# Four-post drive-on lift for wheel alignment

**Who and why**
Tyre shops and small garages align cars, pickups and light vans. The wheels must stand level and free to settle, and one axle at a time must come free for repairs.

**Volume and cost**
- 300 a year; works cost 4,500 euros at most, with little money for tooling

**Load and duty**
- Vehicles up to 4,500 kg, up to 60% on one axle; wheelbases 2,500 to 3,500 mm
- No lasting set after a test at 1.5 times the rated load
- 15 lifts a day for ten years; indoors, wet tyres, road salt

**Heights and safety**
- Wheels at most 220 mm above the floor when down, and at least 1,550 mm when mechanically locked
- Locked positions at most 150 mm apart
- Full rise within 70 s; ramps no steeper than 10 degrees
- After a power cut, a burst hose or one broken lifting member, no corner falls more than 200 mm

**Alignment work**
- Locked, the four wheels stand level within 1 mm
- Front wheels steer 20 degrees each way, with a readable angle; rear wheels settle 12 mm sideways each way
- Either axle, up to 2,400 kg, can be raised 180 mm
- Cars with 110 mm of ground clearance drive over everything

**Site**
- Bay 7.0 x 4.0 m, ramps and controls included; 2,600 mm between posts at body height
- 19 mm floor anchors; shop air at 0.4 to 0.6 MPa
- 220 V single phase, motor up to 3.5 kW
- At most 1,900 kg complete, for a 2-tonne forklift

**Maker**
A steel fabricator with turning, milling, grinding, sawing, welding, laser, plasma and punching machines, rolls, and press brakes for 2,500 mm. Suppliers offer castings, forgings, extrusions, mouldings, heat treatment, coatings, hydraulics and standard parts.

# The design

## What one corner carries

I rate the lift at 5,440 kg, a fifth over the heaviest vehicle, because vans arrive loaded. That is 53.4 kN. With 60% on one axle, a wheel brings 53.4 x 0.6 / 2 = 16.0 kN. With the other axle's share and the lift's own weight, I estimate 20.9 kN at the worst corner. Ropes, locks and beams are sized for that.

## A level rise from one small motor

| Option | At the brief's limits | Verdict |
|---|---|---|
| Screw in each post | 44 kN of vehicle and about 14 kN of lift, raised 1.36 m in 70 s, need 1.13 kW; at 30% efficiency, 3.8 kW | Over 3.5 kW |
| Cylinder in each post | A flow divider that is 3% out leaves 41 mm of tilt over 1.36 m; four barrels to buy | Tilts, costs more |
| One cylinder, ropes geared 2:1 | Twice the pull needs a 117 mm bore and a collar of about 135 to 145 mm | The runway has 130 mm inside |
| One cylinder, four ropes, 1:1 | 90 mm bore, 118 mm collar | Chosen |

The cylinder lies under the near runway and pulls, so its rod can't buckle. Bore 90 and rod 50 leave 4,398 mm². At an estimated 175 bar that pulls 77 kN; relief is at 200 bar. The 1,590 mm stroke takes 4,398 x 1,590 = 7.0 litres, or 56 s at 7.5 l/min. The oil carries 2.2 kW, so a 3 kW motor serves.

All four ropes move with the rod, so the corners rise together. Two turn at the front sheave stack; two double back there and turn at the rear one. An 11 mm rope that breaks at 106 kN has a factor of 106 / 20.9 = 5.1. Where a rope doubles back, the bush carries 2 x 20,900 / (40 x 20) = 52 MPa of its 100. Self-lubricating bushes suit 15 lifts a day without a grease round.

At full stroke the beam heads reach 12 + 1,590 + 265 = 1,867 mm, just below the doubled top plates at 1,900 mm. That sets the posts' length.

## Standing on steel while measuring

Oil and rope creep, so the lift is measured on mechanical locks. A slotted ladder hangs in each post, with sills 130 mm apart. Its 70 x 10 strip keeps 360 mm² beside a window: 20,900 / 360 = 58 MPa. Nuts on the ladder's M20 stud set the level.

Each beam head has two pawls. One falls in by its own weight, and shop air withdraws it for lowering. The other is held clear by a roller on the taut rope; when the rope slackens, a spring swings it into the ladder.

## A runway only 190 mm off the floor

The height adds up from the floor: base plate 12, runway 135, deck 40, tread 3. The runways are folded from 5 mm plate. A 510 mm wide top of 12 mm plate would add 272 kg to the pair and could take the lift past 1,900 kg. The press brakes take 2,500 mm, so each runway is two 2,424 mm lengths, butt-welded; a one-piece chord bridges the seam.

The cross beams are 120 x 90 boxes: a channel closed by a plate. With 20.9 kN at the ladder, 857 mm from the far runway's middle, the moment is 17.9 kN·m. On 103,500 mm³ that is 173 MPa, against a yield of 355.

The ramps hang from the rear. As the lift comes down, toe rollers meet the floor and swing them up to 5.8 degrees. Their length is set by long, low cars: with its rear wheels still on the floor, a 3,500 mm wheelbase needs 190 x 1.94 / 3.5 = 105 mm over the decks' rear edge. Ramps 350 mm shorter would ask for 124 mm. A 16.0 kN wheel halfway between hinge and toe makes 16,000 x 1,175 / 4 = 4.7 kN·m. Two ribs, 65 mm deep there, and half the plate have 20,800 mm³ and take it at 226 MPa.

## Wheels that are free but level

Each rear wheel stands on a 1,400 mm slip plate over 56 ball units. Each front wheel stands on a turnplate, on 36 balls between wear plates. Both surfaces lie 178 mm above the beams' underside, so the car stands level but for the sag of beams and runways. Turnplate and filler deck change places, which gives two front positions 498 mm apart. Keeping wheel centres 100 mm from the slip plates' ends, wheelbases from 2,242 to 3,940 mm fit.

A tyre that stands 50 mm from its steering axis swings 50 x sin 20° = 17 mm. A turnplate steered 20° has about 24 mm before decks or kerb stop it.

## Raising an axle from under a low car

A ram standing upright under the load needs 180 mm for its stroke, about 50 mm for its ends and a 25 mm plate to stand on, 255 mm in all. Under a 55 mm beam only 190 + 110 - 55 = 245 mm remain above the floor if low cars are to pass. A scissor with the ram near its middle pin gets 202 mm of lift from 92 mm of ram travel. It rolls between the runways on polyamide wheels and settles on steel feet under load. A toothed latch holds it.

## Materials and processes for 300 a year

The cost aim rules out castings and forming tools for the structure. Cut, folded and sawn stock does it, with bought units where catalogues have them.

| Pieces | Material | Process | What it asks |
|---|---|---|---|
| Posts | S235 | Laser, fold, weld, powder | Flanges deep enough for the die |
| Runways | S355 | Laser, fold, weld, paint | Lengths under 2,500 mm |
| Decks, slip plates, ramps | S355 | Turret press, fold | Low ribs with sloped walls, clear of bends |
| Beams, jack frame | S355 | Saw, cut, drill, weld, powder | Stock sections |
| Ladders | S355 | Laser, weld, hot-dip zinc | Masked threads |
| Pawls, ball races, turnplate tops | 450 HB wear plate | Laser | Low-hydrogen welds; bare ball tracks |
| Sheaves | C45 | Turn | Groove and bore in one chucking |
| Sheave, pawl and jack pins, piston | 42CrMo4 | Turn | Lead-in chamfers |
| Barrel; rod | S355 honed tube; chromed shaft steel | Saw, grind lead-ins, tap rod | Stock diameters |
| Gland | Cast iron | Turn | One chucking |
| Sliders | PA6 | Saw, mill, drill | Solid where they bear |

Power unit, jack ram and pump, air cylinders, ropes, ball units, bushes, seals and fasteners are bought.

## Threading the ropes

1. Weld and coat the frames; build the cylinder into the near runway.
2. Fit pawls and sliders in the beam heads; bolt the beams to the near runway.
3. Hook each ladder on its pawl, stand the post round it and fasten the stud.
4. Feed each rope down through its top plate, then lift the sheave in from below and pin it.
5. Fit the front stack, then clamp the far runway at the jack's track. Connect the rope plate and power unit.
6. Add wheel supports, stops, ramps and jack; fill, level and test.

## Check against the brief

| Target | Verdict |
|---|---|
| 4,500 kg vehicle | Missed by the slip plates' ball units: about 8 x 4,500 / 5,440 = 6.6 kN on one rated 5 kN, as a wheel rolls on. The rest is rated 5,440 kg; to be tested |
| No set at 1.5 times rated load | Missed to the letter: I expect local yielding and 0.1 mm of set in the runways, 0.3 mm at a jack pad |
| Ten years, 15 lifts a day; wet tyres, road salt | Not shown: fatigue of welds and ropes is to be worked out, then tested. Paint and zinc guard the frames, but the ball tracks are bare and still need a grease or seal against salt |
| Wheelbase 2,500 to 3,500 mm | Met, 2,242 to 3,940 mm |
| 220 mm down, 1,550 mm locked | Met, 190 and 1,726 mm |
| Lock steps 150 mm | Met, 130 mm |
| 70 s rise | Met by sum, 56 s |
| Ramps 10 degrees | Met, 5.8 degrees; the toe is a 37 mm lip |
| Corner falls 200 mm at most | To be tested; sills are 130 mm apart |
| Level within 1 mm | Missed by sum under heavy cars: 4,500 kg with 60% in front, on a 3,500 mm wheelbase, puts about 13 kN per runway on the front beam and 9 kN on the rear one, which sag about 6 and 4 mm. Ladder nuts adjust it for one load only |
| Steering 20 degrees, readable | Met only for a tyre centred on its turnplate; scale to 46 degrees, but only about 7 mm of float to spare. A tyre 20 mm further in uses it up, as 70 x sin 20° = 24 mm; a longer pocket, or a way to set the turnplates to each car's track, is to be worked out |
| Rear wheels settle 12 mm | Met, 15 mm |
| Axle 2,400 kg, 180 mm | Stroke met, 202 mm; load, rated 2,700 kg, to be tested |
| 110 mm ground clearance | Missed for low noses: the tyre stops stand 222 mm above the treads, so these cars need the rear turnplate places, which serve wheelbases up to 3,442 mm only. Elsewhere 110 mm is enough: the lowered jack stands 96 mm above the treads, and a 3,500 mm wheelbase needs 105 mm over the decks' rear edge |
| Bay 7.0 x 4.0 m | Met, about 6.40 x 3.58 m |
| 2,600 mm between posts | Met, 2,946 mm |
| 19 mm anchors | Met, sixteen 22 mm slots |
| 220 V, 3.5 kW; shop air | Motor met, 3 kW; air only withdraws pawls and drives the jack pump, which must make 420 bar from 0.4 MPa, or 105 to 1. Its supplier has yet to confirm that |
| 1,900 kg | To be weighed; I expect 1,580 to 1,730 kg |
| 4,500 euros | Not costed; one cylinder, folded plate and catalogue units serve it, but material, hours and bought units must be added up before release |

The ball units are the tightest bought part. I estimate 4.6 kN on one against its 5 kN rating, and about 8 kN for a moment as a heavy wheel rolls on to the pinned plate. Their static rating must be confirmed with the supplier.

Six changes are still to be drawn into the model that follows, and all six hold up its release:

1. Order ball units with a static rating of at least 8 kN that fit the same 31 mm of height. If none is sold, the slip plates need more units under their ends and all along, as the overload test puts 4.6 x 1.5 = 6.9 kN on one wherever the wheel stands.
2. Lower the tyre stops by 120 mm, to 102 mm above the treads, once a loaded van driven against them at walking pace has shown that they still hold it.
3. Find where the runways and the jack yield at 1.5 times the rated load, and make those pieces from steel with a higher yield than S355. That costs more but adds no weight.
4. Make the cross beams stiffer, by width and wall rather than height, which would cost ground clearance. Work out their sag together with the runways', until the wheels stay within 1 mm whichever axle is the heavier, and add up the weight again.
5. Give the turnplates longer pockets, or a way to set them to each car's track, so that tyres which stand off their centres steer 20 degrees too.
6. Seal the ball tracks against salt water, or choose a grease for them and say how often it is renewed.

design.py (build123d, millimetres) builds the pieces and their assembly, and ends with product, the parts list, where each made piece names the folder of its shop programs. Its other words: bodies: what moves as one, the first standing still; joins: how the copies of a body hold; joints: a tree, each at 0 in the pose drawn; stops: copies that meet at the end of a range; loops: pins that close a linkage; couples: gears, screws, belts and cables; followers: pushed along until they touch; springs: their two ends; cables: drawn only; order: each copy with the way it comes from, and how far; show: about six seconds of the product at work; stands: false if it is held, hung or bolted down; mounted: what a wall, door or bench holds; carries: the load of its use; yearly: how many are made in a year; spec: the ratings, loads, sizes and flows of such a product; tolerances: datums, sizes and fits that matter, by piece. Part 1 of 4:

FILE: design.py
"""Four-post alignment lift for 5,440 kg, with slip plates, turnplates and a rolling scissor jack."""
from math import atan2, cos, degrees, hypot, pi, radians, sin, tan

from build123d import *


# Posts
POST_X, POST_Y = 2470, 1473  # centre along the lift; open face across it
POST_W, POST_D, POST_H, POST_T, POST_LIP, TIE_H = 180, 115, 1900, 5, 33, 30
BEND_R = {4: 4, 5: 8, 6: 8}  # inside radius for each thickness
FOOT_L, FOOT_W, FOOT_T, ANCHOR_EDGE, ANCHOR_SLOT = 270, 250, 12, 35, 22  # slots for 19 mm floor anchors
CAP_L, CAP_W, CAP_T, CAP_Z = 205, 140, 12, FOOT_T + POST_H
LADDER_Y, LADDER_W, LADDER_T, LADDER_Z, LADDER_TOP = 1520, 70, 10, 150, 1870
WINDOW_W, WINDOW_H, WINDOW_PITCH, WINDOWS, FIRST_SILL = 34, 60, 130, 11, 280
STUD_D, STUD_L, STUD_LAP = 20, 125, 25
BRACKET_W, BRACKET_H, BRACKET_D, UNIT_Z, UNIT_BOLTS, UNIT_T = 150, 150, 27, 1040, (100, 110), 4
VALVE_Y, VALVE_Z, VALVE_PITCH, SWITCH_Y, SWITCH_Z, SWITCH_PITCH, EARTH_Z = 1510, 1300, 50, 1560, 1848, 36, 1000
SWITCH_W, SWITCH_SHAFT, SWITCH_ARM, SWITCH_DROP, BUTTON_END = 28, 28, 45, 30, 40

# Cross beams. In a head, u runs outward from the beam's end, z up from its underside, a across it
LIFT, STROKE = 508, 1590  # the beams' underside as drawn, on the third lock; the rod's travel, which outlasts the loaded ropes' stretch at the top lock
RISE = FOOT_T + STROKE - LIFT
BEAM_L, BEAM_W, BEAM_H, BEAM_T, WEB_T, WEB_TAB, BEAM_WINDOW = 2530, 90, 120, 8, 10, 25, (200, 100)
HEAD_L, HEAD_H, HEAD_R, HEAD_T, HEAD_FLOOR, HEAD_STEP = 300, 265, 85, 8, (155, 10), (204, TIE_H + 3)  # the step clears the post's tie
SIDE_A, MIDDLE_A, MIDDLE_L, MIDDLE_H, BRIDGE_U, BRIDGE_T = (BEAM_W - HEAD_T) / 2, -7, 248, 240, (120, 165, 200), 12
ROPE_D, ROPE_A, SHEAVE_R, SHEAVE_W, GROOVE_R, GROOVE_FLANK = 11, -24, 100, 21, 6, 15
SHEAVE_ROOT, SHEAVE_D = 2 * SHEAVE_R - ROPE_D, 2 * SHEAVE_R + 2 * ROPE_D  # the groove is 1.5 ropes deep
SHEAVE_AT, SHEAVE_PIN_D, BUSH_D, BUSH_W, WASHER_T = (117, 123), 40, 50, 20, 2
KEEPER_T, KEEPER_SLOT, KEEPER_BOLTS, KEEPER_OFF, KEEPER_DEPTH, PIN_OUT = 4, 4.5, 44, 33, 5, 10
PAWL_AT, SLACK_AT, PAWL_A, PAWL_T, PAWL_PIN_D, PAWL_NECK_D = (203, 150), (222, 214), 3.5, 12, 25, 20
PAWL_SWING, SLACK_SWING, ROLLER_AT, ROLLER_ROOT, DOWEL_D, DOWEL_SEAT, DOWEL_L = 11, 23.1, (9, 44), 17, 10, 9.97, 70
ANCHOR_AT, SPRING_A, SPRING_D, SPRING_WIRE = (135, 205), 23, 16, 2
GUIDE_D, GUIDES = 20, [(273, 80), (273, 205), (183, 19)]  # two pins behind the ladder; the third keeps the rope in the sheave
AIR_U, AIR_A, AIR_H, AIR_STROKE = 68, 11, 95, 25
SLIDER_AT, SLIDER_BOLTS, SLIDER_T, SLIDER_GAP, SLIDER_BAR, SLIDER_TAIL, TOWER_L = (153, 72), 26, 10, 2, (90, 45, 35), 12, 24
COVER_T, COVER_U, COVER_BOLTS = 1.5, 140, 40
CLIPS = {16: (15.2, 20, 1), 20: (19, 24, 1.2), 25: (23.9, 30, 1.2), 30: (28.6, 35.5, 1.5)}  # DIN 471: groove, outside, thickness
RUN_FIT, PIN_PLAY, PIN_END, END_PLAY = 0.1, 0.4, 6, 0.8  # a shaft under its size; a laser-cut hole over it; a pin beyond its work; a circlip off a weldment

# Runways. y is measured from the middle of the decks, z from the beams' underside
NEAR_Y, FAR_Y = -828, 663
RUN_L, RUN_W, RUN_H, RUN_T, RUN_LIP, NEAR_INNER = 2424, 510, 135, 5, 45, 300  # two lengths butt-welded
RAIL_W, RAIL_H, KERB, KERB_L, KERB_Y = 68, 35, 40, 4770, 276
END_T, END_IN, END_OUT, END_W, END_TONGUE = 10, 2120, 2570, 520, (100, 230, 2588)
BOLT_X, BOLT_Y, STOP_BOLT = 2490, 146, (2535, 188)
SOLE_T, FAR_SOLE_L, CHORD_W, HOSE_Z, HOSE_EXIT, GROMMET_D, TUBE_Y = 10, 98, (160, 120), 95, (2000, 70), 40, -150
STRINGER_Y = [inner - w - 1.5 * RUN_T for inner, w in zip((NEAR_INNER, RUN_W / 2), CHORD_W)]  # near, far
HOSE_R, LOOP_Z = 80, 250  # the hoses' least bend; the belly of their loop, from the floor
HANGER, HANGER_X = (110, 20, 5), range(-1750, 1751, 700)
LOCK_Y, LOCK_BOLTS, LOCK_SCREW, LOCK_T = [(RUN_T - RUN_LIP) / 2 + s * 170 for s in (-1, 1)], (2355, 2395), 2440, 10
STACK_X = POST_X + ROPE_A - SHEAVE_R
STACK_PITCH, ROPE_KEEPER_AT = SHEAVE_W + WASHER_T, (STACK_X + 59, 102)
LEVELS = [SOLE_T + WASHER_T / 2 + STACK_PITCH * (k + 0.5) for k in range(4)]  # rope heights in the sheave stacks
DECK_W, DECK_H, DECK_T, DECK_Z = 490, 40, 5, RUN_H + 40
REAR_DECK, SHORT_FILLER, LONG_DECK, FILLER, FRONT_DECK = (-2372, -2207), (-735, -542), (-535, 1117), (1125, 1615), (2136, 2424)
RIB_X, RIB_T, RIB_PEG, LONG_RIB_Y = (-2226, -704, 1288, 1452, 2280), 6, 170, 85
TREAD_L, TREAD_W, TREAD_H, TREAD_ROW = 60, 8, 3, 96
SLIP_X, SLIP_Y, SLIP_L, SLIP_H, SLIP_T, SLIP_FLOAT = -1465, -10, 1400, 35, 6, 15
TONGUE_L, TONGUE_W, TONGUE_LAP = 78, 170, 22.5
SLIP_RACE, BALL_D, BALL_SPIGOT, BALL_GRID = (1340, 50, 3), 40, 10, (100, 136, 14, 4)
BALL_H = DECK_H - SLIP_T - SLIP_RACE[2]
EYE_X, EYE_Y, EYE_W, EYE_H, EYE_Z, SOCKET_L, SOCKET_FLOOR = 490, 265, 20, 18, (80, 143), 40, 15
SLIP_PIN_D, SLIP_PIN, SLIP_PIN_R = 10, (98, 85, 35), 20  # long leg, handle, short leg
TURN_X, TURN_Y = (FILLER[1] + FRONT_DECK[0]) / 2, -5
TURN_W, TURN_H, TURN_TOP, TURN_T, TURN_CORNER, TURN_GAP, PAN_T, TURN_PINS, TURN_PARK, BAR = 420, 30, 414, 8, 85, 5, 4, (108, 185), 180, 10
TURN_BALL_R, TURN_BALL_D, TURN_BALLS, TURN_FLOAT, CAGE_W, CAGE_T = 130, 16, 36, 40, 30, 10
RACE_W, RACE_T, RACE_Z, TURN_RAIL_Y, TURN_RAIL_T, TURN_SLIDE_L, PIVOT_D = 330, 5, TURN_GAP - TURN_BALL_D, 120, 8, 140, 20
POCKET = LONG_DECK[1] + FRONT_DECK[0]  # turnplate and filler change places, from x to POCKET - x, to suit the wheelbase
SCALE_R, SCALE_W, SCALE_ARC, SCALE_T, SCALE_SCREW = 178, 22, 54, 1.5, 51
STOP_X, STOP_H, STOP_T, STOP_FOOT, STOP_CORNER = END_OUT - 2, 270, 8, (60, 10), 50
GUSSET_Y, GUSSET_H, GUSSET_T, STOP_TAIL, TAIL_BOLT = 120, 230, 8, 138, (2446, 100)
KNUCKLE_D, HINGE_D, HINGE_Z = 35, 20, 122
HINGE_X = END_TONGUE[2] + KNUCKLE_D / 2
RAMP_L, RAMP_W, RAMP_HEAD, RAMP_TOP, RAMP_HANG, RAMP_SWING = 1276, 550, 84, 23, 26, 20.25
RAMP_RIB_Y, RAMP_RIB_T, TOE_X, TOE_D, TOE_W, TOE_PIN_D = (-235, -95, 95, 235), 8, -1175, 32, 30, 16

# Main cylinder: about 175 bar at the rated load, 7 litres for the whole stroke
CYL_Z, CYL_PIN_X, BORE, BARREL_D, BARREL_X, BARREL_L, ROD_D, ROD_L = 62, -2170, 90, 100, -2085, 1695, 50, 1840
BASE_L, SPIGOT, COLLAR_D, COLLAR_L, GLAND_L, GLAND_FLANGE, GLAND_THREAD, GLAND_SEAT, PISTON_L = 130, 10, 118, 110, 50, 12, 100, 95, 60
LEAD_IN = (0.5, 2)  # at the barrel's mouth and the rod's front end: how deep, how long
SPANNER_HOLE, GLAND_SPANNER, PISTON_SPANNER = (8, 8), 76, 60  # two holes for a pin spanner: diameter and depth; how far apart
PORT_TILT, PORT_D, BASE_PORT, COLLAR_PORT, SADDLE_X, SADDLE_T, U_BOLT_D = 15, 16, 40, 35, -955, 10, 10
ROPE_PLATE, ROPE_HOLES, ROPE_HOLE_D, ROD_THREAD, ROD_TAP, ROD_HOLE, TAKE_UP = (160, 90, 40), (110, 40), 17.5, 24, 46, 56, 120
COLLAR_X = BARREL_X + BARREL_L - SPIGOT
ROD_X = BARREL_X + SPIGOT + PISTON_L + RISE
GLAND_NOSE = BARREL_X + SPIGOT + PISTON_L + STROKE - COLLAR_X - COLLAR_L
PLATE_X, PORT_X = ROD_X + ROD_L, (COLLAR_X + COLLAR_PORT, BARREL_X - BASE_PORT)

# Jack, about its own middle; z from the beams' underside
JACK_X, JACK_Y = 497, (NEAR_Y + NEAR_INNER + FAR_Y - RUN_W / 2) / 2
JACK_L, JACK_W, CHANNEL, JACK_END, JACK_Z, PIVOT_Y = 720, 270, (75, 45, 8), (410, 12), 30, -331
SEAT, FOOT, WEB = (240, 90, 30), (15, 35), 8
ARM, ARM_T, ARM_ANGLE, ARM_RANGE, RAM_OFFSET, INNER_X, OUTER_X = 329, 12, 27, (12, 31), 70, 50, 63
JACK_PIN_D, MAIN_PIN_D, JACK_ROLLER_D, TRACK_ROLLER_D, TRACK_X, SPACER_D, SPACER_SCREW = 25, 30, 58, 57, 120, 45, 10
RAM_D, RAM_ENDS, PLUNGER_D, PLUNGER_L, TRUNNION_D = 58, (-54, 89), 43, 133, 25  # 420 bar at the rated load; the ends count from the trunnions
RAM_BAR, RAM_BAR_Y, CHEEK, CHEEK_BOLTS = (200, 25), 15, (14, 80, 45), 60
CROSSHEAD, CROSSHEAD_EYE = (86, 70, 50), 28
PUMP, PUMP_AT, PUMP_BOLTS, TRAY_T, ROCKER_Z = (120, 250, 85), (-200, 125), (80, 200), 6, 105
TOP_L, TOP_W, TOP_H, TOP_T, SLIDE_W, SLIDE_H, SLIDE_T, SLIDE_L, SLIDE_RANGE = 790, 140, 55, 4, 130, 45, 5, 390, (-135, 40)
MOUTH_W, MOUTH_T = 30, 10
SLIDE_END, NOSE_L, SLIDE_SCREW, PAD_Y, PAD_D, PAD_Z, SOCKET_D, SOCKET_H = 535, 60, (TOP_L - MOUTH_W) / 2, 593, 120, 512, 48, 50
PAD_THREAD, PAD_SCREW_L, PAD_SPIGOT, PAD_T, PAD_WELD = 24, 86, 18, 10, 4  # run right down, screw and sleeve clear the decks when the jack is lowered
SLEEVE_THREAD, SLEEVE_L, SLEEVE_COLLAR, SLEEVE_UP = 36, 70, (42, 6), 38
SLEEVE_RING, RING_DOWN, SOCKET_BORE = (37.5, 32.5, 2.5), 66, (39, 30)  # a snap ring stops the sleeve with its thread fully engaged
PAD_RING, PAD_RING_DOWN, SLEEVE_BORE = (26, 22, 2), 82, (27, 52)  # another stops the pad screw likewise
SQUARE_PAD, SQUARE_Y, WHEEL_X, WHEEL_Y, WHEEL_D, WHEEL_BOLTS = 125, 315, 168, 432, 80, (20, 50)
HOOK_L, HOOK_HANDLE, TOOTH_PITCH, TEETH, RACK_TAIL, RACK_WELD = 110, (20, 68), 20, 3, 50, 6
LATCH_HANDLE = (-INNER_X - 12, 65, 20)  # where it begins, its leg, its bend
REACH, HALF_RISE = ARM * cos(radians(ARM_ANGLE)), ARM * sin(radians(ARM_ANGLE))
CROSS = (PIVOT_Y + REACH, JACK_Z + HALF_RISE)
TRACK_Y, TOP_PIN_Z = PIVOT_Y + 2 * REACH, JACK_Z + 2 * HALF_RISE
RAM_PIN = (CROSS[0] + RAM_OFFSET * sin(radians(ARM_ANGLE)), CROSS[1] + RAM_OFFSET * cos(radians(ARM_ANGLE)))
TOP_Z = TOP_PIN_Z + JACK_ROLLER_D / 2
RAM_Y, RAM_Z = RAM_PIN[0], JACK_Z - CHANNEL[0] / 2 + CHANNEL[2] + RAM_BAR[1]
TRUNNION_Z, CHEEK_X = RAM_Z + CHEEK[2] / 2, (RAM_D + CHEEK[0] + 1) / 2

LOW = (Align.CENTER, Align.CENTER, Align.MIN)
HIGH = (Align.CENTER, Align.CENTER, Align.MAX)
X, Y, Z, DOWN = Vector(1, 0, 0), Vector(0, 1, 0), Vector(0, 0, 1), Vector(0, 0, -1)
BOTH = (-1, 1)


# Features that many pieces share

def holes(d, points):
    with Locations(*points):
        Circle(d / 2, mode=Mode.SUBTRACT)


def drill(d, depth, *places):
    """Holes that start at each place and run along its -z."""
    with Locations(*places):
        Cylinder(d / 2, depth, align=HIGH, mode=Mode.SUBTRACT)


def outline(*points):
    Polygon(*points, align=None)


def at(point, up=Z, along=None):
    return Plane(tuple(point), x_dir=along, z_dir=up).location


def turned(*profile):
    """A profile of (diameter, z), revolved about z."""
    with BuildPart() as part:
        with BuildSketch(Plane.XZ):
            outline(*[(d / 2, z) for d, z in profile])
        revolve(axis=Axis.Z)
    return part.part


def folded(plane, midline, t, length):
    """Sheet of thickness t, folded along a midline; half its length lies on each side of the plane."""
    with BuildPart() as part:
        with BuildSketch(plane):
            with BuildLine():
                FilletPolyline(*midline, radius=BEND_R[t] + t / 2)
            trace(line_width=t)
        extrude(amount=length / 2, both=True)
    return part.part


def ring(outside, bore, length):
    with BuildPart() as part:
        Cylinder(outside / 2, length, align=LOW)
        Cylinder(bore / 2, length, align=LOW, mode=Mode.SUBTRACT)
    return part.part


def roller(d, bore, w):
    """A ring with all four edges chamfered."""
    return turned((bore + 1, 0), (d - 1, 0), (d, 0.5), (d, w - 0.5), (d - 1, w), (bore + 1, w), (bore, w - 0.5), (bore, 0.5))


def bar(length, w, h):
    with BuildPart() as part:
        Box(length, w, h, align=LOW)
    return part.part


def box_tube(length, w, h, wall, r):
    """Along x, its underside on z = 0."""
    with BuildPart() as part:
        with BuildSketch(Plane.YZ), Locations((0, h / 2)):
            RectangleRounded(w, h, r)
            RectangleRounded(w - 2 * wall, h - 2 * wall, r - wall, mode=Mode.SUBTRACT)
        extrude(amount=length / 2, both=True)
    return part.part


def channel(length, w, h, wall):
    """Along x, its back on z = 0."""
    with BuildPart() as part:
        Box(length, w, h, align=LOW)
        with Locations((0, 0, wall)):
            Box(length, w - 2 * wall, h, align=LOW, mode=Mode.SUBTRACT)
    return part.part


def clip_pin(size, length, clips, head=None):
    """A pin from z = 0, with grooves for circlips that begin at the given heights, and a head (d, h) under z = 0."""
    d, (groove, _, t) = size - RUN_FIT, CLIPS[size]
    start = [(0, -head[1]), (head[0] - 2, -head[1]), (head[0], 1 - head[1]), (head[0], 0), (d, 0)] if head else [(0, 0), (d - 2, 0), (d, 1)]
    grooves = [p for z in clips for p in ((d, z), (groove, z), (groove, z + t + 0.1), (d, z + t + 0.1))]
    return turned(*start, *grooves, (d, length - 1), (d - 2, length), (0, length))


def through_pin(size, grip):
    """Stands PIN_END beyond each side of its grip, where a circlip lies."""
    return clip_pin(size, grip + 2 * PIN_END, [PIN_END - CLIPS[size][2] - 0.1, PIN_END + grip])


# Posts

def make_post():
    """The open face lies on y = 0."""
    x, near, back = (POST_W - POST_T) / 2, POST_T / 2, POST_D - POST_T / 2
    lip = POST_W / 2 - POST_LIP
    return folded(Plane.XY.offset(POST_H / 2), [(-lip, near), (-x, near), (-x, back), (x, back), (x, near), (lip, near)], POST_T, POST_H)


def power_post_holes():
    """(d, y, z) in the side wall, for the air valve, the earth screw, the limit switch and its cable"""
    return ([(5, VALVE_Y - POST_Y, z - FOOT_T) for z in (VALVE_Z - VALVE_PITCH / 2, VALVE_Z + VALVE_PITCH / 2, EARTH_Z)]
            + [(5.5, SWITCH_Y - POST_Y, SWITCH_Z + s * SWITCH_PITCH / 2 - FOOT_T) for s in BOTH] + [(12, SWITCH_Y - POST_Y, SWITCH_Z - FOOT_T)])


def make_power_post():
    with BuildPart() as post:
        add(make_post())
        for d, y, z in power_post_holes():
            drill(d, POST_T, at((POST_W / 2, y, z), X))
    return post.part


def make_post_tie():
    return bar(POST_W - 2 * POST_LIP, POST_T, TIE_H)  # closes the open face at the foot


def make_base_plate():
    with BuildPart() as plate:
        with BuildSketch():
            Rectangle(FOOT_L, FOOT_W)
            for x in BOTH:
                for y in BOTH:
                    with Locations((x * FOOT_L / 2, y * FOOT_W / 2)):
                        SlotCenterPoint((0, 0), (x * ANCHOR_EDGE, y * ANCHOR_EDGE), ANCHOR_SLOT, mode=Mode.SUBTRACT)
        extrude(amount=FOOT_T)
    return plate.part


CAP_HOLES = [(0, LADDER_Y - POST_Y)] + [(s * ROPE_A, BEAM_L / 2 + SHEAVE_AT[0] + SHEAVE_R - POST_Y) for s in BOTH]


def make_top_plate():
    """y = 0 is the post's open face. The rope takes the hole on its own side."""
    with BuildPart() as plate:
        with BuildSketch():
            with Locations((0, POST_D / 2)):
                RectangleRounded(CAP_L, CAP_W, 3)
            holes(STUD_D + 1, CAP_HOLES)
        extrude(amount=CAP_T)
    return plate.part


def make_top_doubler():
    """Welded all round under the top plate, inside the post"""
    with BuildPart() as plate:
        with BuildSketch():
            with Locations((0, POST_D / 2)):
                RectangleRounded(POST_W - 2 * POST_T - 12, POST_D - 2 * POST_T - 12, 8)
            with Locations((0, 10)):
                RectangleRounded(POST_W - 2 * POST_LIP - 12, 38, 5)
            holes(STUD_D + 1, CAP_HOLES)
        extrude(amount=-CAP_T)
    return plate.part


def make_ladder():
    """Along y, which counts from the floor."""
    with BuildPart() as ladder:
        with BuildSketch():
            with Locations((0, LADDER_Z)):
                Rectangle(LADDER_W, LADDER_TOP - LADDER_Z, align=(Align.CENTER, Align.MIN))
            with Locations([(0, FIRST_SILL + WINDOW_H / 2 + k * WINDOW_PITCH) for k in range(WINDOWS)]):
                RectangleRounded(WINDOW_W, WINDOW_H, 4, mode=Mode.SUBTRACT)
            with Locations((0, LADDER_TOP)):
                Rectangle(STUD_D + 0.2, 2 * STUD_LAP, mode=Mode.SUBTRACT)
        extrude(amount=LADDER_T / 2, both=True)
    return ladder.part


def make_ladder_stud():
    return turned((0, 0), (STUD_D - 2, 0), (STUD_D, 1), (STUD_D, STUD_L - 2), (STUD_D - 4, STUD_L), (0, STUD_L))


def make_unit_bracket():
    """Its face lies on z = 0, its legs point down."""
    x = (BRACKET_W - POST_T) / 2
    with BuildPart() as bracket:
        add(folded(Plane.XZ, [(-x, -BRACKET_D), (-x, -POST_T / 2), (x, -POST_T / 2), (x, -BRACKET_D)], POST_T, BRACKET_H))
        drill(9, POST_T, *GridLocations(*UNIT_BOLTS, 2, 2).local_locations)
    return bracket.part


# Cross beams

def make_cross_beam():
    """A channel that the web closes. Turned over, it serves at the other end; the spare holes drain it."""
    with BuildPart() as beam:
        add(channel(BEAM_L, BEAM_H, BEAM_W - WEB_T, BEAM_T))
        drill(13.5, BEAM_H, *[at((NEAR_Y + s * BOLT_Y, BEAM_H / 2, POST_X + BEAM_W / 2 - BOLT_X), Y) for s in BOTH])
    return beam.part

def make_beam_web():
    """Pierced for the ropes and the air tubes"""
    with BuildPart() as web:
        with BuildSketch():
            Rectangle(BEAM_L - 2 * WEB_TAB, BEAM_H)
            with Locations((NEAR_Y, 0)):
                RectangleRounded(*BEAM_WINDOW, 10, mode=Mode.SUBTRACT)
            holes(24, [(NEAR_Y + TUBE_Y, 0)])
        extrude(amount=WEB_T)
    return web.part


KEEPER_HOLES = [(SHEAVE_AT[0] + s * KEEPER_BOLTS / 2, SHEAVE_AT[1] + KEEPER_OFF) for s in BOTH]
SLIDER_HOLES = [(SLIDER_AT[0], SLIDER_AT[1] + s * SLIDER_BOLTS / 2) for s in BOTH]

def head_plate():
    with BuildSketch() as side:
        outline((0, 0), (HEAD_STEP[0], 0), HEAD_STEP, (HEAD_L, HEAD_STEP[1]), (HEAD_L, HEAD_H), (0, HEAD_H))
        fillet(side.vertices().sort_by_distance((0, HEAD_H))[0], HEAD_R)
        holes(SHEAVE_PIN_D + PIN_PLAY, [SHEAVE_AT])
        holes(GUIDE_D + PIN_PLAY, GUIDES)
        holes(8, KEEPER_HOLES + SLIDER_HOLES)
    return side.sketch


def make_inner_head_plate():
    """Its tab meets the beam's web. The pawls' pins go in through it."""
    with BuildPart() as plate:
        with BuildSketch():
            add(head_plate())
            Rectangle(WEB_TAB, BEAM_H, align=(Align.MAX, Align.MIN))
            holes(PAWL_PIN_D + 1, [PAWL_AT, SLACK_AT])
        extrude(amount=HEAD_T / 2, both=True)
    return plate.part


def make_outer_head_plate():
    with BuildPart() as plate:
        with BuildSketch():
            add(head_plate())
            holes(PAWL_NECK_D + PIN_PLAY, [PAWL_AT, SLACK_AT])
            holes(DOWEL_SEAT, [ANCHOR_AT])
        extrude(amount=HEAD_T / 2, both=True)
    return plate.part


def make_middle_plate():
    """Between sheave and pawls. Its tab goes into the beam, its outer edge guides the ladder"""
    top, step = HEAD_H - BRIDGE_T, BRIDGE_U[2] - 15
    with BuildPart() as plate:
        with BuildSketch():
            outline((0, 0), (HEAD_STEP[0], 0), HEAD_STEP, (MIDDLE_L, HEAD_STEP[1]), (MIDDLE_L, MIDDLE_H), (step, MIDDLE_H), (step, top), (BRIDGE_U[0], top), (0, BEAM_H),
                    (0, BEAM_H - BEAM_T), (-WEB_TAB, BEAM_H - BEAM_T), (-WEB_TAB, BEAM_H / 2), (0, BEAM_H / 2))
            holes(SHEAVE_PIN_D + PIN_PLAY, [SHEAVE_AT])
            holes(PAWL_PIN_D + PIN_PLAY, [PAWL_AT, SLACK_AT])
            holes(DOWEL_D + 1, [ANCHOR_AT])
            holes(GUIDE_D + 1, GUIDES[2:])
        extrude(amount=HEAD_T / 2, both=True)
    return plate.part


def make_head_floor():
    """Under the pawls only: beside it, rope and sheave go in from below"""
    with BuildPart() as plate:
        with BuildSketch():
            with Locations((0, MIDDLE_A + HEAD_T / 2)):
                Rectangle(HEAD_FLOOR[0], SIDE_A - MIDDLE_A - HEAD_T, align=Align.MIN)
            holes(12, [(AIR_U, AIR_A)])
        extrude(amount=HEAD_FLOOR[1] / 2, both=True)
    return plate.part


def make_head_bridge():
    """Its tongue stops the slack-rope pawl."""
    (start, edge, tip), side = BRIDGE_U, SIDE_A - HEAD_T / 2
    near, far = MIDDLE_A - HEAD_T / 2, SPRING_A - SPRING_D / 2 - 2
    with BuildPart() as plate:
        with BuildSketch():
            outline((start, -side), (edge, -side), (edge, near), (tip, near), (tip, far), (edge, far), (edge, side), (start, side))
            holes(6, [(COVER_U, s * COVER_BOLTS / 2) for s in BOTH])
        extrude(amount=BRIDGE_T / 2, both=True)
    return plate.part


def make_sheave_cover():
    m = COVER_T / 2
    with BuildPart() as cover:
        with BuildSketch():
            with BuildLine():
                FilletPolyline((-m, BEAM_H + 8), (-m, HEAD_H + m), (COVER_U + 20, HEAD_H + m), radius=HEAD_R + m)
            trace(line_width=COVER_T)
        extrude(amount=BEAM_W / 2, both=True)
        drill(6.6, COVER_T, *[at((COVER_U, HEAD_H + COVER_T, s * COVER_BOLTS / 2), Y) for s in BOTH])
    return cover.part


def grooved_wheel(d, w, bore, root, groove_z):
    """A wheel with a round rope groove of the given root diameter, whose flanks open outward."""
    flank, centre = radians(GROOVE_FLANK), root / 2 + GROOVE_R
    r, half = centre - GROOVE_R * sin(flank), GROOVE_R * cos(flank)
    with BuildPart() as wheel:
        add(roller(d, bore, w))
        with BuildSketch(Plane.XZ), Locations((0, groove_z)):
            outline((r, -half), (r + 2 * ROPE_D, -half - 2 * ROPE_D * tan(flank)), (r + 2 * ROPE_D, half + 2 * ROPE_D * tan(flank)), (r, half))
            with Locations((centre, 0)):
                Circle(GROOVE_R)
        revolve(axis=Axis.Z, mode=Mode.SUBTRACT)
    return wheel.part


def make_sheave():
    return grooved_wheel(SHEAVE_D, SHEAVE_W, BUSH_D, SHEAVE_ROOT, SHEAVE_W / 2)


def keyed_pin(length):
    """The keeper's slot lies on +x, just under z = 0."""
    d = SHEAVE_PIN_D - RUN_FIT
    with BuildPart() as pin:
        add(turned((0, -PIN_OUT), (d - 2, -PIN_OUT), (d, 1 - PIN_OUT), (d, length - 2), (d - 4, length), (0, length)))
        with Locations((SHEAVE_PIN_D / 2, 0, 0.1)):
            Box(2 * KEEPER_DEPTH, d, KEEPER_SLOT, align=HIGH, mode=Mode.SUBTRACT)
    return pin.part


def make_head_pin():
    return keyed_pin(BEAM_W + 2)


def make_stack_pin():
    return keyed_pin(RUN_H - RUN_T - 1)


def make_pin_keeper():
    """About the pin's axis"""
    with BuildPart() as keeper:
        with BuildSketch():
            with Locations((SHEAVE_PIN_D / 2 - KEEPER_DEPTH + 0.2, 0)):
                RectangleRounded(32, KEEPER_BOLTS + 26, 3, align=(Align.MIN, Align.CENTER))
            holes(9, [(KEEPER_OFF, s * KEEPER_BOLTS / 2) for s in BOTH])
        extrude(amount=-KEEPER_T)
    return keeper.part


def make_lock_pawl():
    """About its pivot, engaged. The nose stands on a sill, the tail lies on the sheave pin"""
    sill = FIRST_SILL + 2 * WINDOW_PITCH - LIFT - PAWL_AT[1]
    tail = SHEAVE_AT[1] + (SHEAVE_PIN_D - RUN_FIT) / 2 - PAWL_AT[1]
    with BuildPart() as pawl:
        with BuildSketch() as side:
            outline((-147, tail), (-40, tail), (38, sill), (58, sill), (58, sill + 10), (42, sill + 38), (27, 30), (-30, 30), (-147, 16))
            fillet(side.vertices().sort_by_distance((27, 30))[0], 24)
            fillet([side.vertices().sort_by_distance(p)[0] for p in ((-40, tail), (42, sill + 38))], 20)
            holes(PAWL_PIN_D, [(0, 0)])
        extrude(amount=PAWL_T / 2, both=True)
    return pawl.part


def make_slack_pawl():
    """About its pivot, held clear by the taut rope"""
    with BuildPart() as pawl:
        with BuildSketch():
            Circle(22)
            with Locations(ROLLER_AT):
                Circle(13)
            outline((9, -43.3), (20, -48), (21, -40))
            make_hull()
            holes(PAWL_PIN_D, [(0, 0)])
            holes(DOWEL_SEAT, [ROLLER_AT])
        extrude(amount=PAWL_T / 2, both=True)
    return pawl.part


SHOULDER_A, CLIP_A = SIDE_A - HEAD_T / 2, BEAM_W / 2 + END_PLAY


def make_pawl_pin():
    """Its shoulder stands inside the outer head plate, its circlip outside."""
    return clip_pin(PAWL_NECK_D, CLIP_A + PIN_END - SHOULDER_A, [CLIP_A - SHOULDER_A], (PAWL_PIN_D - RUN_FIT, SHOULDER_A - MIDDLE_A + HEAD_T / 2))


def make_pawl_spacer():
    return ring(30, 26, SHOULDER_A - PAWL_A - PAWL_T / 2 - 1)


def make_guide_pin():
    return through_pin(GUIDE_D, 2 * CLIP_A)


ROPE_ROLLER_A = 1 - SIDE_A + HEAD_T / 2


def make_rope_roller():
    return grooved_wheel(24, 32, DOWEL_D + 0.2, ROLLER_ROOT, ROPE_A - ROPE_ROLLER_A)


TOWER_FACE = POST_Y - SLIDER_GAP - BEAM_L / 2 - SLIDER_AT[0]


def make_slider():
    """Solid. The flat bears on the edge of the post's lip, the tower on its face."""
    length, width, height = SLIDER_BAR
    with BuildPart() as slider:
        with Locations((length / 2 - SLIDER_TAIL, 0, 0)):
            Box(length, width, SLIDER_T, align=LOW)
        with Locations((TOWER_FACE - TOWER_L / 2, 0, 0)):
            Box(TOWER_L, width, height, align=LOW)
        drill(10.4, SLIDER_T, *[(0, s * SLIDER_BOLTS / 2, SLIDER_T) for s in BOTH])
    return slider.part


# Runways

def ball_places(side):
    return [(SLIP_X + p.position.X, side * SLIP_Y + p.position.Y) for p in GridLocations(*BALL_GRID).local_locations]


def runway_half(side, end):
    """side: 1 near, -1 far (the way to its jack rail); end: 1 front, -1 rear."""
    m, outer, inner = RUN_T / 2, -RUN_W / 2, NEAR_INNER if side > 0 else RUN_W / 2
    section = [(outer + RUN_LIP, m), (outer + m, m), (outer + m, RUN_H - m), (inner - m, RUN_H - m), (inner - m, m), (inner + RAIL_W - m, m), (inner + RAIL_W - m, RAIL_H)]
    with BuildPart() as runway:
        add(folded(Plane.YZ.offset(end * RUN_L / 2), [(side * y, z) for y, z in section], RUN_T, RUN_L))
        drill(22, RUN_T, *[(x, s * RIB_PEG, RUN_H) for x in (*RIB_X, POCKET - RIB_X[2], POCKET - RIB_X[3]) if x * end > 0 for s in BOTH])
        if end < 0:
            drill(BALL_SPIGOT + 1, RUN_T, *[(x, y, RUN_H) for x, y in ball_places(side)])
        if (side, end) == (1, -1):
            drill(U_BOLT_D + 2, RUN_T, *[(SADDLE_X, s * (BARREL_D + U_BOLT_D) / 2, RUN_H) for s in BOTH])
        if (side, end) == (1, 1):
            drill(GROMMET_D, RUN_T, at((HOSE_EXIT[0], outer, HOSE_EXIT[1]), -Y))
    return runway.part


def make_near_rear_runway():
    return runway_half(1, -1)


def make_near_front_runway():
    return runway_half(1, 1)


def make_far_rear_runway():
    return runway_half(-1, -1)


def make_far_front_runway():
    return runway_half(-1, 1)


def make_stringer():
    """Notched for the end plate, pierced for the hoses"""
    top = RUN_H - RUN_T
    with BuildPart() as web:
        with BuildSketch():
            outline((0, SOLE_T), (RUN_L, SOLE_T), (RUN_L, BEAM_H), (END_IN - 2, BEAM_H), (END_IN - 2, top), (0, top))
            holes(GROMMET_D, [(-x, HOSE_Z) for x in PORT_X])
        extrude(amount=RUN_T / 2, both=True)
    return web.part


def chord(r):
    """One length of flat bar from a stringer to the web with the jack rail: it closes a box against the jack's twist and bridges the butt weld"""
    with BuildPart() as strip:
        with Locations((0, STRINGER_Y[r] + RUN_T / 2, RUN_T + BEND_R[RUN_T])):
            Box(2 * END_IN, CHORD_W[r], RUN_T, align=(Align.CENTER, Align.MIN, Align.MIN))
    return strip.part


def make_near_chord():
    return chord(0)


def make_far_chord():
    return chord(1)


def make_hose_hanger():
    return bar(*HANGER)  # from the runway's lip to a stringer, under the hoses and air tubes


def make_far_end_plate():
    """Lies on the beam. Its tongues carry the ramp's knuckles or the tyre stop."""
    inside, (near, far, tip) = RUN_W / 2 - RUN_T - BEND_R[RUN_T], END_TONGUE
    half = [(END_IN, inside), (RUN_L, inside), (RUN_L, END_W / 2), (END_OUT, END_W / 2), (END_OUT, far), (tip, far), (tip, near), (END_OUT, near)]
    with BuildPart() as plate:
        with BuildSketch():
            outline(*[(x, -y) for x, y in half], *half[::-1])
            holes(13.5, [(STOP_BOLT[0], s * STOP_BOLT[1]) for s in BOTH])
            holes(10, [(TAIL_BOLT[0], s * TAIL_BOLT[1]) for s in BOTH])
        extrude(amount=END_T)
    return plate.part


def make_near_end_plate():
    with BuildPart() as plate:
        add(make_far_end_plate())
        drill(SHEAVE_PIN_D + PIN_PLAY, END_T, (STACK_X, 0, END_T), (-CYL_PIN_X, 0, END_T))
        drill(13.5, END_T, *[(BOLT_X, s * BOLT_Y, END_T) for s in BOTH])
    return plate.part


SOLE_KEEPERS = [(x - KEEPER_OFF, s * KEEPER_BOLTS / 2) for x in (STACK_X, -CYL_PIN_X) for s in BOTH]
MANIFOLD_AT = (2250, -165)


def make_near_sole():
    """Ties the webs, and carries the lower ends of the stack and cylinder pins"""
    with BuildPart() as sole:
        with BuildSketch():
            with Locations((END_IN, RUN_LIP - RUN_W / 2)):
                Rectangle(RUN_L - END_IN, NEAR_INNER - RUN_T + RUN_W / 2 - RUN_LIP, align=Align.MIN)
            holes(SHEAVE_PIN_D + PIN_PLAY, [(STACK_X, 0), (-CYL_PIN_X, 0)])
            holes(8, SOLE_KEEPERS)
            holes(9, [MANIFOLD_AT])
            holes(10, [(ROPE_KEEPER_AT[0], s * ROPE_KEEPER_AT[1]) for s in BOTH])
        extrude(amount=SOLE_T / 2, both=True)
    return sole.part


def make_far_sole():
    """Ties the webs, and takes the lock plates"""
    with BuildPart() as sole:
        with BuildSketch():
            with Locations((RUN_L - FAR_SOLE_L, RUN_T - RUN_W / 2)):
                Rectangle(FAR_SOLE_L, RUN_W - RUN_T - RUN_LIP, align=Align.MIN)
            holes(8, [(x, y) for x in LOCK_BOLTS for y in LOCK_Y])
        extrude(amount=SOLE_T / 2, both=True)
    return sole.part


def make_lock_plate():
    """Its set screw clamps the far runway to the beam, at the track that the jack spans"""
    with BuildPart() as plate:
        with BuildSketch():
            with Locations((LOCK_BOLTS[0] - 18, 0)):
                RectangleRounded(130, 50, 5, align=(Align.MIN, Align.CENTER))
            holes(9, [(x, 0) for x in LOCK_BOLTS])
            holes(8, [(LOCK_SCREW, 0)])
        extrude(amount=-LOCK_T)
        with Locations([(x, 0, -LOCK_T) for x in LOCK_BOLTS]):
            Cone(9, 4.5, 4.5, align=LOW, mode=Mode.SUBTRACT)
    return plate.part


def make_kerb():
    return box_tube(KERB_L, KERB, KERB, 3, 5)


def make_stack_washer():
    return ring(70, SHEAVE_PIN_D + 1, WASHER_T)  # one on each side of every sheave


def make_front_spacer():
    return ring(45, 41, BEAM_H - END_PLAY - LEVELS[3] - SHEAVE_W / 2 - WASHER_T)


def make_rear_spacer():
    return ring(45, 41, BEAM_H - END_PLAY - LEVELS[1] - SHEAVE_W / 2 - WASHER_T)


def tread(length, columns, margin):
    """(x, y, angle) of the embossed ribs: columns of five along the lift and four across it, in turn."""
    step = (length - 2 * margin) / (columns - 1)
    return [((k - (columns - 1) / 2) * step, (row - (4 - k % 2) / 2) * TREAD_ROW, 90 * (k % 2)) for k in range(columns) for row in range(5 - k % 2)]


def embossed(plate, t, marks, top=0):
    """Each rib has walls at 45 degrees, and the same shape one thickness lower underneath."""
    with BuildPart() as rib:
        with BuildSketch(Plane.XY.offset(top)):
            SlotOverall(TREAD_L + 2 * TREAD_H, TREAD_W + 2 * TREAD_H)
        extrude(amount=TREAD_H, taper=45)
    places = [Location((x, y, 0), angle) for x, y, angle in marks]
    with BuildPart() as part:
        add(plate)
        add([place * rib.part for place in places])
        add([Pos(0, 0, -t) * place * rib.part for place in places], mode=Mode.SUBTRACT)
    return part.part


def pan(length, width, t, side, ends):
    """Its top lies on z = 0. side: depth of both side flanges; ends: of the flanges at -x and +x, or 0. The corners are notched."""
    x, y, notch = (length - t) / 2, (width - t) / 2, BEND_R[t] + t + 2
    with BuildPart() as part:
        add(folded(Plane.YZ, [(-y, -side), (-y, -t / 2), (y, -t / 2), (y, -side)], t, length))
        for s, depth in zip(BOTH, ends):
            if depth:
                with Locations((s * length / 2, 0, 0)):
                    Box(2 * notch, width, side, align=HIGH, mode=Mode.SUBTRACT)
                add(folded(Plane.XZ, [(s * (x - 2 * notch), -t / 2), (s * x, -t / 2), (s * x, -depth)], t, width - 2 * notch))
    return part.part


# Each tread plate: its plain shape, thickness and ribs
def deck(span, ends, columns):
    length = span[1] - span[0]
    return pan(length, DECK_W, DECK_T, DECK_H, [DECK_H * e for e in ends]), DECK_T, tread(length, columns, 66 if length > 200 else 59)


def rear_deck():
    return deck(REAR_DECK, (1, 0), 2)


def short_filler():
    return deck(SHORT_FILLER, (0, 1), 3)


def long_deck():
    return deck(LONG_DECK, (1, 1), 27)


def filler():
    return deck(FILLER, (1, 1), 7)


def front_deck():
    return deck(FRONT_DECK, (1, 1), 5)


def slip_plate():
    return pan(SLIP_L, DECK_W, SLIP_T, SLIP_H, (0, 0)), SLIP_T, tread(SLIP_L, 19, 52)


def ramp():
    """The tongue at its head leads the wheel down to the end plate."""
    m = DECK_T / 2
    corner = RAMP_L / 2 + (BEND_R[DECK_T] + m) * 0.8 + 2
    with BuildPart() as plate:
        Box(RAMP_L, RAMP_W, DECK_T, align=HIGH)
        add(folded(Plane.XZ, [(RAMP_L / 2 - 10, -m), (corner, -m), (corner + 25 * cos(radians(50)), -m - 25 * sin(radians(50)))], DECK_T, TONGUE_W))
    return plate.part, DECK_T, tread(RAMP_L, 17, 60)


def make_rear_deck():
    return embossed(*rear_deck())


def make_short_filler():
    return embossed(*short_filler())


def make_long_deck():
    return embossed(*long_deck())


def make_filler():
    return embossed(*filler())


def make_front_deck():
    return embossed(*front_deck())


def make_slip_plate():
    return embossed(*slip_plate())


def make_ramp():
    return embossed(*ramp())


def make_cross_rib():
    """Its pegs drop into the runway"""
    with BuildPart() as rib:
        with BuildSketch():
            Rectangle(2 * RIB_PEG + 80, DECK_H - DECK_T, align=(Align.CENTER, Align.MIN))
            with Locations([(s * RIB_PEG, 0) for s in BOTH]):
                Rectangle(20, 2 * RUN_T - 1)
        extrude(amount=RIB_T / 2, both=True)
    return rib.part


def make_long_rib():
    with BuildPart() as rib:
        Box(LONG_DECK[1] - LONG_DECK[0] - 40, DECK_H - DECK_T, RIB_T, align=(Align.CENTER, Align.MIN, Align.CENTER))
    return rib.part


def make_pocket_bar():
    return bar(DECK_W - 20, BAR, BAR)  # a pair at each of the turnplate's two places; the filler fits over either


def make_slip_tongue():
    return bar(TONGUE_L, TONGUE_W, SLIP_T)


def make_slip_race():
    return bar(*SLIP_RACE)  # hard, flat and bare, over each row of balls


def pin_block(height, floor=0):
    with BuildPart() as block:
        Box(EYE_W, EYE_W, height, align=LOW)
        drill(SLIP_PIN_D + 1, height - floor, (0, 0, height))
    return block.part


def make_pin_eye():
    return pin_block(EYE_H)


def make_pin_socket():
    return pin_block(SOCKET_L, SOCKET_FLOOR)


def make_slip_pin():
    """Its tip stands on z = 0."""
    leg, handle, hook = SLIP_PIN
    with BuildPart() as pin:
        with BuildLine(Plane.XZ):
            FilletPolyline((0, 0), (0, leg), (-handle, leg), (-handle, leg - hook), radius=SLIP_PIN_R)
        with BuildSketch():
            Circle(SLIP_PIN_D / 2)
        sweep()
    return pin.part


def make_tyre_stop():
    with BuildPart() as stop:
        with BuildSketch() as face:
            Rectangle(END_W, STOP_H, align=(Align.CENTER, Align.MIN))
            chamfer(face.vertices().group_by(Axis.Y)[-1], STOP_CORNER)
        extrude(amount=STOP_T)
    return stop.part

def make_stop_foot():
    """x = 0 is the stop's inner face. The tail, which the gussets stiffen, is bolted down over the beam."""
    with BuildPart() as foot:
        with BuildSketch():
            Rectangle(STOP_FOOT[0], END_W, align=(Align.MAX, Align.CENTER))
            Rectangle(STOP_TAIL, 2 * GUSSET_Y + 20, align=(Align.MAX, Align.CENTER))
            holes(13.5, [(STOP_BOLT[0] - STOP_X, s * STOP_BOLT[1]) for s in BOTH])
            holes(11, [(TAIL_BOLT[0] - STOP_X, s * TAIL_BOLT[1]) for s in BOTH])
        extrude(amount=STOP_FOOT[1])
    return foot.part

def make_stop_gusset():
    with BuildPart() as gusset:
        with BuildSketch():
            outline((-8, 0), (0, 8), (0, GUSSET_H), (-10, GUSSET_H), (6 - STOP_TAIL, 15), (6 - STOP_TAIL, 0))
        extrude(amount=GUSSET_T / 2, both=True)
    return gusset.part


KNUCKLE_L, HINGE_GRIP = END_TONGUE[1] - END_TONGUE[0], (RAMP_RIB_Y[2] - RAMP_RIB_T / 2 - END_PLAY, RAMP_RIB_Y[3] + RAMP_RIB_T / 2 + END_PLAY)


def make_knuckle():
    return ring(KNUCKLE_D, HINGE_D + 1, KNUCKLE_L)


def make_hinge_pin():
    return through_pin(HINGE_D, HINGE_GRIP[1] - HINGE_GRIP[0])


def make_ramp_rib():
    """About the hinge. The finger under the end plate holds the ramp as it hangs"""
    top, under, edge = RAMP_TOP - DECK_T, BEAM_H - HINGE_Z, HINGE_X - END_OUT
    finger = [tuple(Vector(p).rotate(Axis.Z, -RAMP_HANG))[:2] for p in ((edge + 42, under - 16), (edge + 42, under), (edge - 4, under))]
    with BuildPart() as rib:
        with BuildSketch():
            outline((TOE_X, top), (TOE_X, -8), (-750, -50), (-20, -36), *finger, (27, 8), (RAMP_HEAD - 6, 10), (RAMP_HEAD - 6, top))
            with Locations((TOE_X, 0)):
                Circle(TOE_D / 2 - 2)
            holes(HINGE_D + PIN_PLAY, [(0, 0)])
            holes(TOE_PIN_D + PIN_PLAY, [(TOE_X, 0)])
        extrude(amount=RAMP_RIB_T / 2, both=True)
    return rib.part


def make_toe_roller():
    return roller(TOE_D, TOE_PIN_D, TOE_W)


TOE_CLIP = TOE_W + RAMP_RIB_T + 1


def make_toe_pin():
    return clip_pin(TOE_PIN_D, TOE_CLIP + 5, [TOE_CLIP], (22, 3))


# Turnplates

CAGE_D, RACE_L, RACE_UNDER = 2 * TURN_BALL_R + CAGE_W, TURN_W - 2 * PAN_T, RACE_Z - RACE_T


def make_turnplate_base():
    """The ball ring lies in its opening, and moves half as far as the top."""
    with BuildPart() as base:
        add(pan(TURN_W, TURN_W, PAN_T, 20, (TURN_H, TURN_H)))
        with BuildSketch():
            Circle((CAGE_D + TURN_FLOAT) / 2 + 1)
            with Locations([(s * TURN_PINS[0], TURN_PINS[1]) for s in BOTH] + [(s * TURN_PARK, TURN_PARK) for s in BOTH]):
                Circle(5.5)
        extrude(amount=-PAN_T, mode=Mode.SUBTRACT)
    return base.part


def make_turnplate_race():
    """Its round opening lets the pivot float every way"""
    with BuildPart() as race:
        with BuildSketch():
            Rectangle(RACE_L, RACE_W)
            holes(2 * TURN_FLOAT + PIVOT_D, [(0, 0)])
        extrude(amount=RACE_T)
    return race.part


def make_turnplate_rail():
    return bar(RACE_L, TURN_RAIL_T, TURN_H + RACE_UNDER)  # carries the race, and guides the slide


def make_turnplate_slide():
    """Runs along the lift under the race, and holds the top down; the pivot runs across in its slot"""
    with BuildPart() as slide:
        with BuildSketch():
            RectangleRounded(TURN_SLIDE_L, 2 * TURN_RAIL_Y - TURN_RAIL_T - 3, 5)
            SlotCenterToCenter(2 * TURN_FLOAT, PIVOT_D + PIN_PLAY, rotation=90, mode=Mode.SUBTRACT)
        extrude(amount=PAN_T)
    return slide.part


SCALE_HOLES = [(s * SCALE_R * sin(radians(SCALE_SCREW)), SCALE_R * cos(radians(SCALE_SCREW))) for s in BOTH]


def make_turnplate_top():
    with BuildPart() as top:
        with BuildSketch() as disc:
            Rectangle(TURN_TOP, TURN_TOP)
            chamfer(disc.vertices(), TURN_CORNER)
            holes(11, [(s * TURN_PINS[0], TURN_PINS[1]) for s in BOTH])
            holes(4, SCALE_HOLES)
        extrude(amount=TURN_T)
    return top.part


def scale_ticks():
    """Both ends of a tick for every 2 degrees; each fifth is longer."""
    return [[(r * sin(radians(a)), r * cos(radians(a))) for r in (SCALE_R + SCALE_W / 2 - 1, SCALE_R + (3 if a % 10 else -5))] for a in range(-46, 47, 2)]


def make_turnplate_scale():
    with BuildPart() as strip:
        with BuildSketch():
            SlotArc(Edge.make_circle(SCALE_R, start_angle=90 - SCALE_ARC, end_angle=90 + SCALE_ARC), SCALE_W)
            holes(4.5, SCALE_HOLES)
        extrude(amount=SCALE_T)
        with BuildSketch(Plane.XY.offset(SCALE_T)):
            for a, b in scale_ticks():
                with Locations(Location(((a[0] + b[0]) / 2, (a[1] + b[1]) / 2), degrees(atan2(a[1], a[0])))):
                    Rectangle(hypot(a[0] - b[0], a[1] - b[1]), 0.2)
        extrude(amount=-0.3, mode=Mode.SUBTRACT)
    return strip.part


def make_turnplate_index():
    """A grip, with a pointer in its opening that the scale is read against."""
    with BuildPart() as tab:
        with BuildSketch() as grip:
            Rectangle(70, 55, align=(Align.CENTER, Align.MIN))
            fillet(grip.vertices().group_by(Axis.Y)[-1], 25)
            Polygon((-22, 10), (22, 10), (22, 38), (7, 42), (0, 22), (-7, 42), (-22, 38), align=None, mode=Mode.SUBTRACT)
        extrude(amount=PAN_T)
    return tab.part


TURN_SLIDE_Z = RACE_UNDER - 0.5 - PAN_T
PIVOT_CLIP = TURN_GAP - TURN_SLIDE_Z + 3


def make_turnplate_pivot():
    return clip_pin(PIVOT_D, PIVOT_CLIP + 4.5, [PIVOT_CLIP])


def make_turnplate_pin():
    """Parked in the base, its head lies under the top."""
    return turned((0, -28), (8, -28), (10, -26), (10, 0), (20, 0), (20, TURN_GAP - 2), (18, TURN_GAP - 1), (0, TURN_GAP - 1))


# Main cylinder: each piece along z, which points to the front of the lift

PORT_WAY = Vector(0, -cos(radians(PORT_TILT)), sin(radians(PORT_TILT)))
PORT_OWN = Vector(sin(radians(PORT_TILT)), cos(radians(PORT_TILT)), 0)  # the same way in a piece whose x points up
BASE_WAYS = [(10, SPIGOT + BASE_PORT + 8), (PORT_D - 1.5, BARREL_D / 2 + 4)]  # drilled along the axis and from the port


def make_barrel():
    """The tube is bought honed to H8, which its material's name doesn't say"""
    return turned((BORE, 0), (BARREL_D, 0), (BARREL_D, BARREL_L), (BORE + 2 * LEAD_IN[0], BARREL_L), (BORE, BARREL_L - LEAD_IN[1]))


def make_cylinder_base():
    """The M16 x 1.5 port lets the blind end breathe to the tank."""
    with BuildPart() as base:
        add(turned((0, -BASE_L), (BARREL_D - 6, -BASE_L), (BARREL_D, 3 - BASE_L), (BARREL_D, 0), (BORE - 0.3, 0), (BORE - 0.3, SPIGOT - 1), (BORE - 2.3, SPIGOT), (0, SPIGOT)))
        drill(SHEAVE_PIN_D + 0.5, BARREL_D, at((BARREL_D / 2, 0, CYL_PIN_X - BARREL_X), X))
        port = at(PORT_OWN * BARREL_D / 2 - Z * BASE_PORT, PORT_OWN)
        drill(PORT_D, 14, port)
        for place, (d, depth) in zip((Pos(0, 0, SPIGOT), port), BASE_WAYS):
            add(place * turned((0, 0), (d, 0), (d, -depth), (0, -depth - 0.3 * d)), mode=Mode.SUBTRACT)
    return base.part


def make_cylinder_collar():
    """Welded on the barrel; takes the pressure port (M16 x 1.5) and the gland (M100 x 2). The piston's seal passes the port with room to spare, and a cone closes it."""
    thread = COLLAR_L - 25
    with BuildPart() as collar:
        add(turned((BARREL_D + 0.5, 0), (COLLAR_D - 2, 0), (COLLAR_D, 1), (COLLAR_D, COLLAR_L - 1), (COLLAR_D - 2, COLLAR_L), (GLAND_THREAD, COLLAR_L),
                   (GLAND_THREAD, thread), (GLAND_THREAD + 1, thread), (GLAND_THREAD + 1, thread - 5), (GLAND_SEAT + 2, thread - 5), (GLAND_SEAT, thread - 8),
                   (GLAND_SEAT, SPIGOT + 12), (BORE, SPIGOT + 2), (BORE, SPIGOT), (BARREL_D + 0.5, SPIGOT)))
        drill(PORT_D, COLLAR_D / 2 - GLAND_SEAT / 2 + 2, at(PORT_OWN * COLLAR_D / 2 + Z * COLLAR_PORT, PORT_OWN))
    return collar.part


GLAND_RING, ROD_SEAL, WIPER, PISTON_SEAL, GUIDE_RING = -44, -34, 2, 40, 12  # where each groove begins
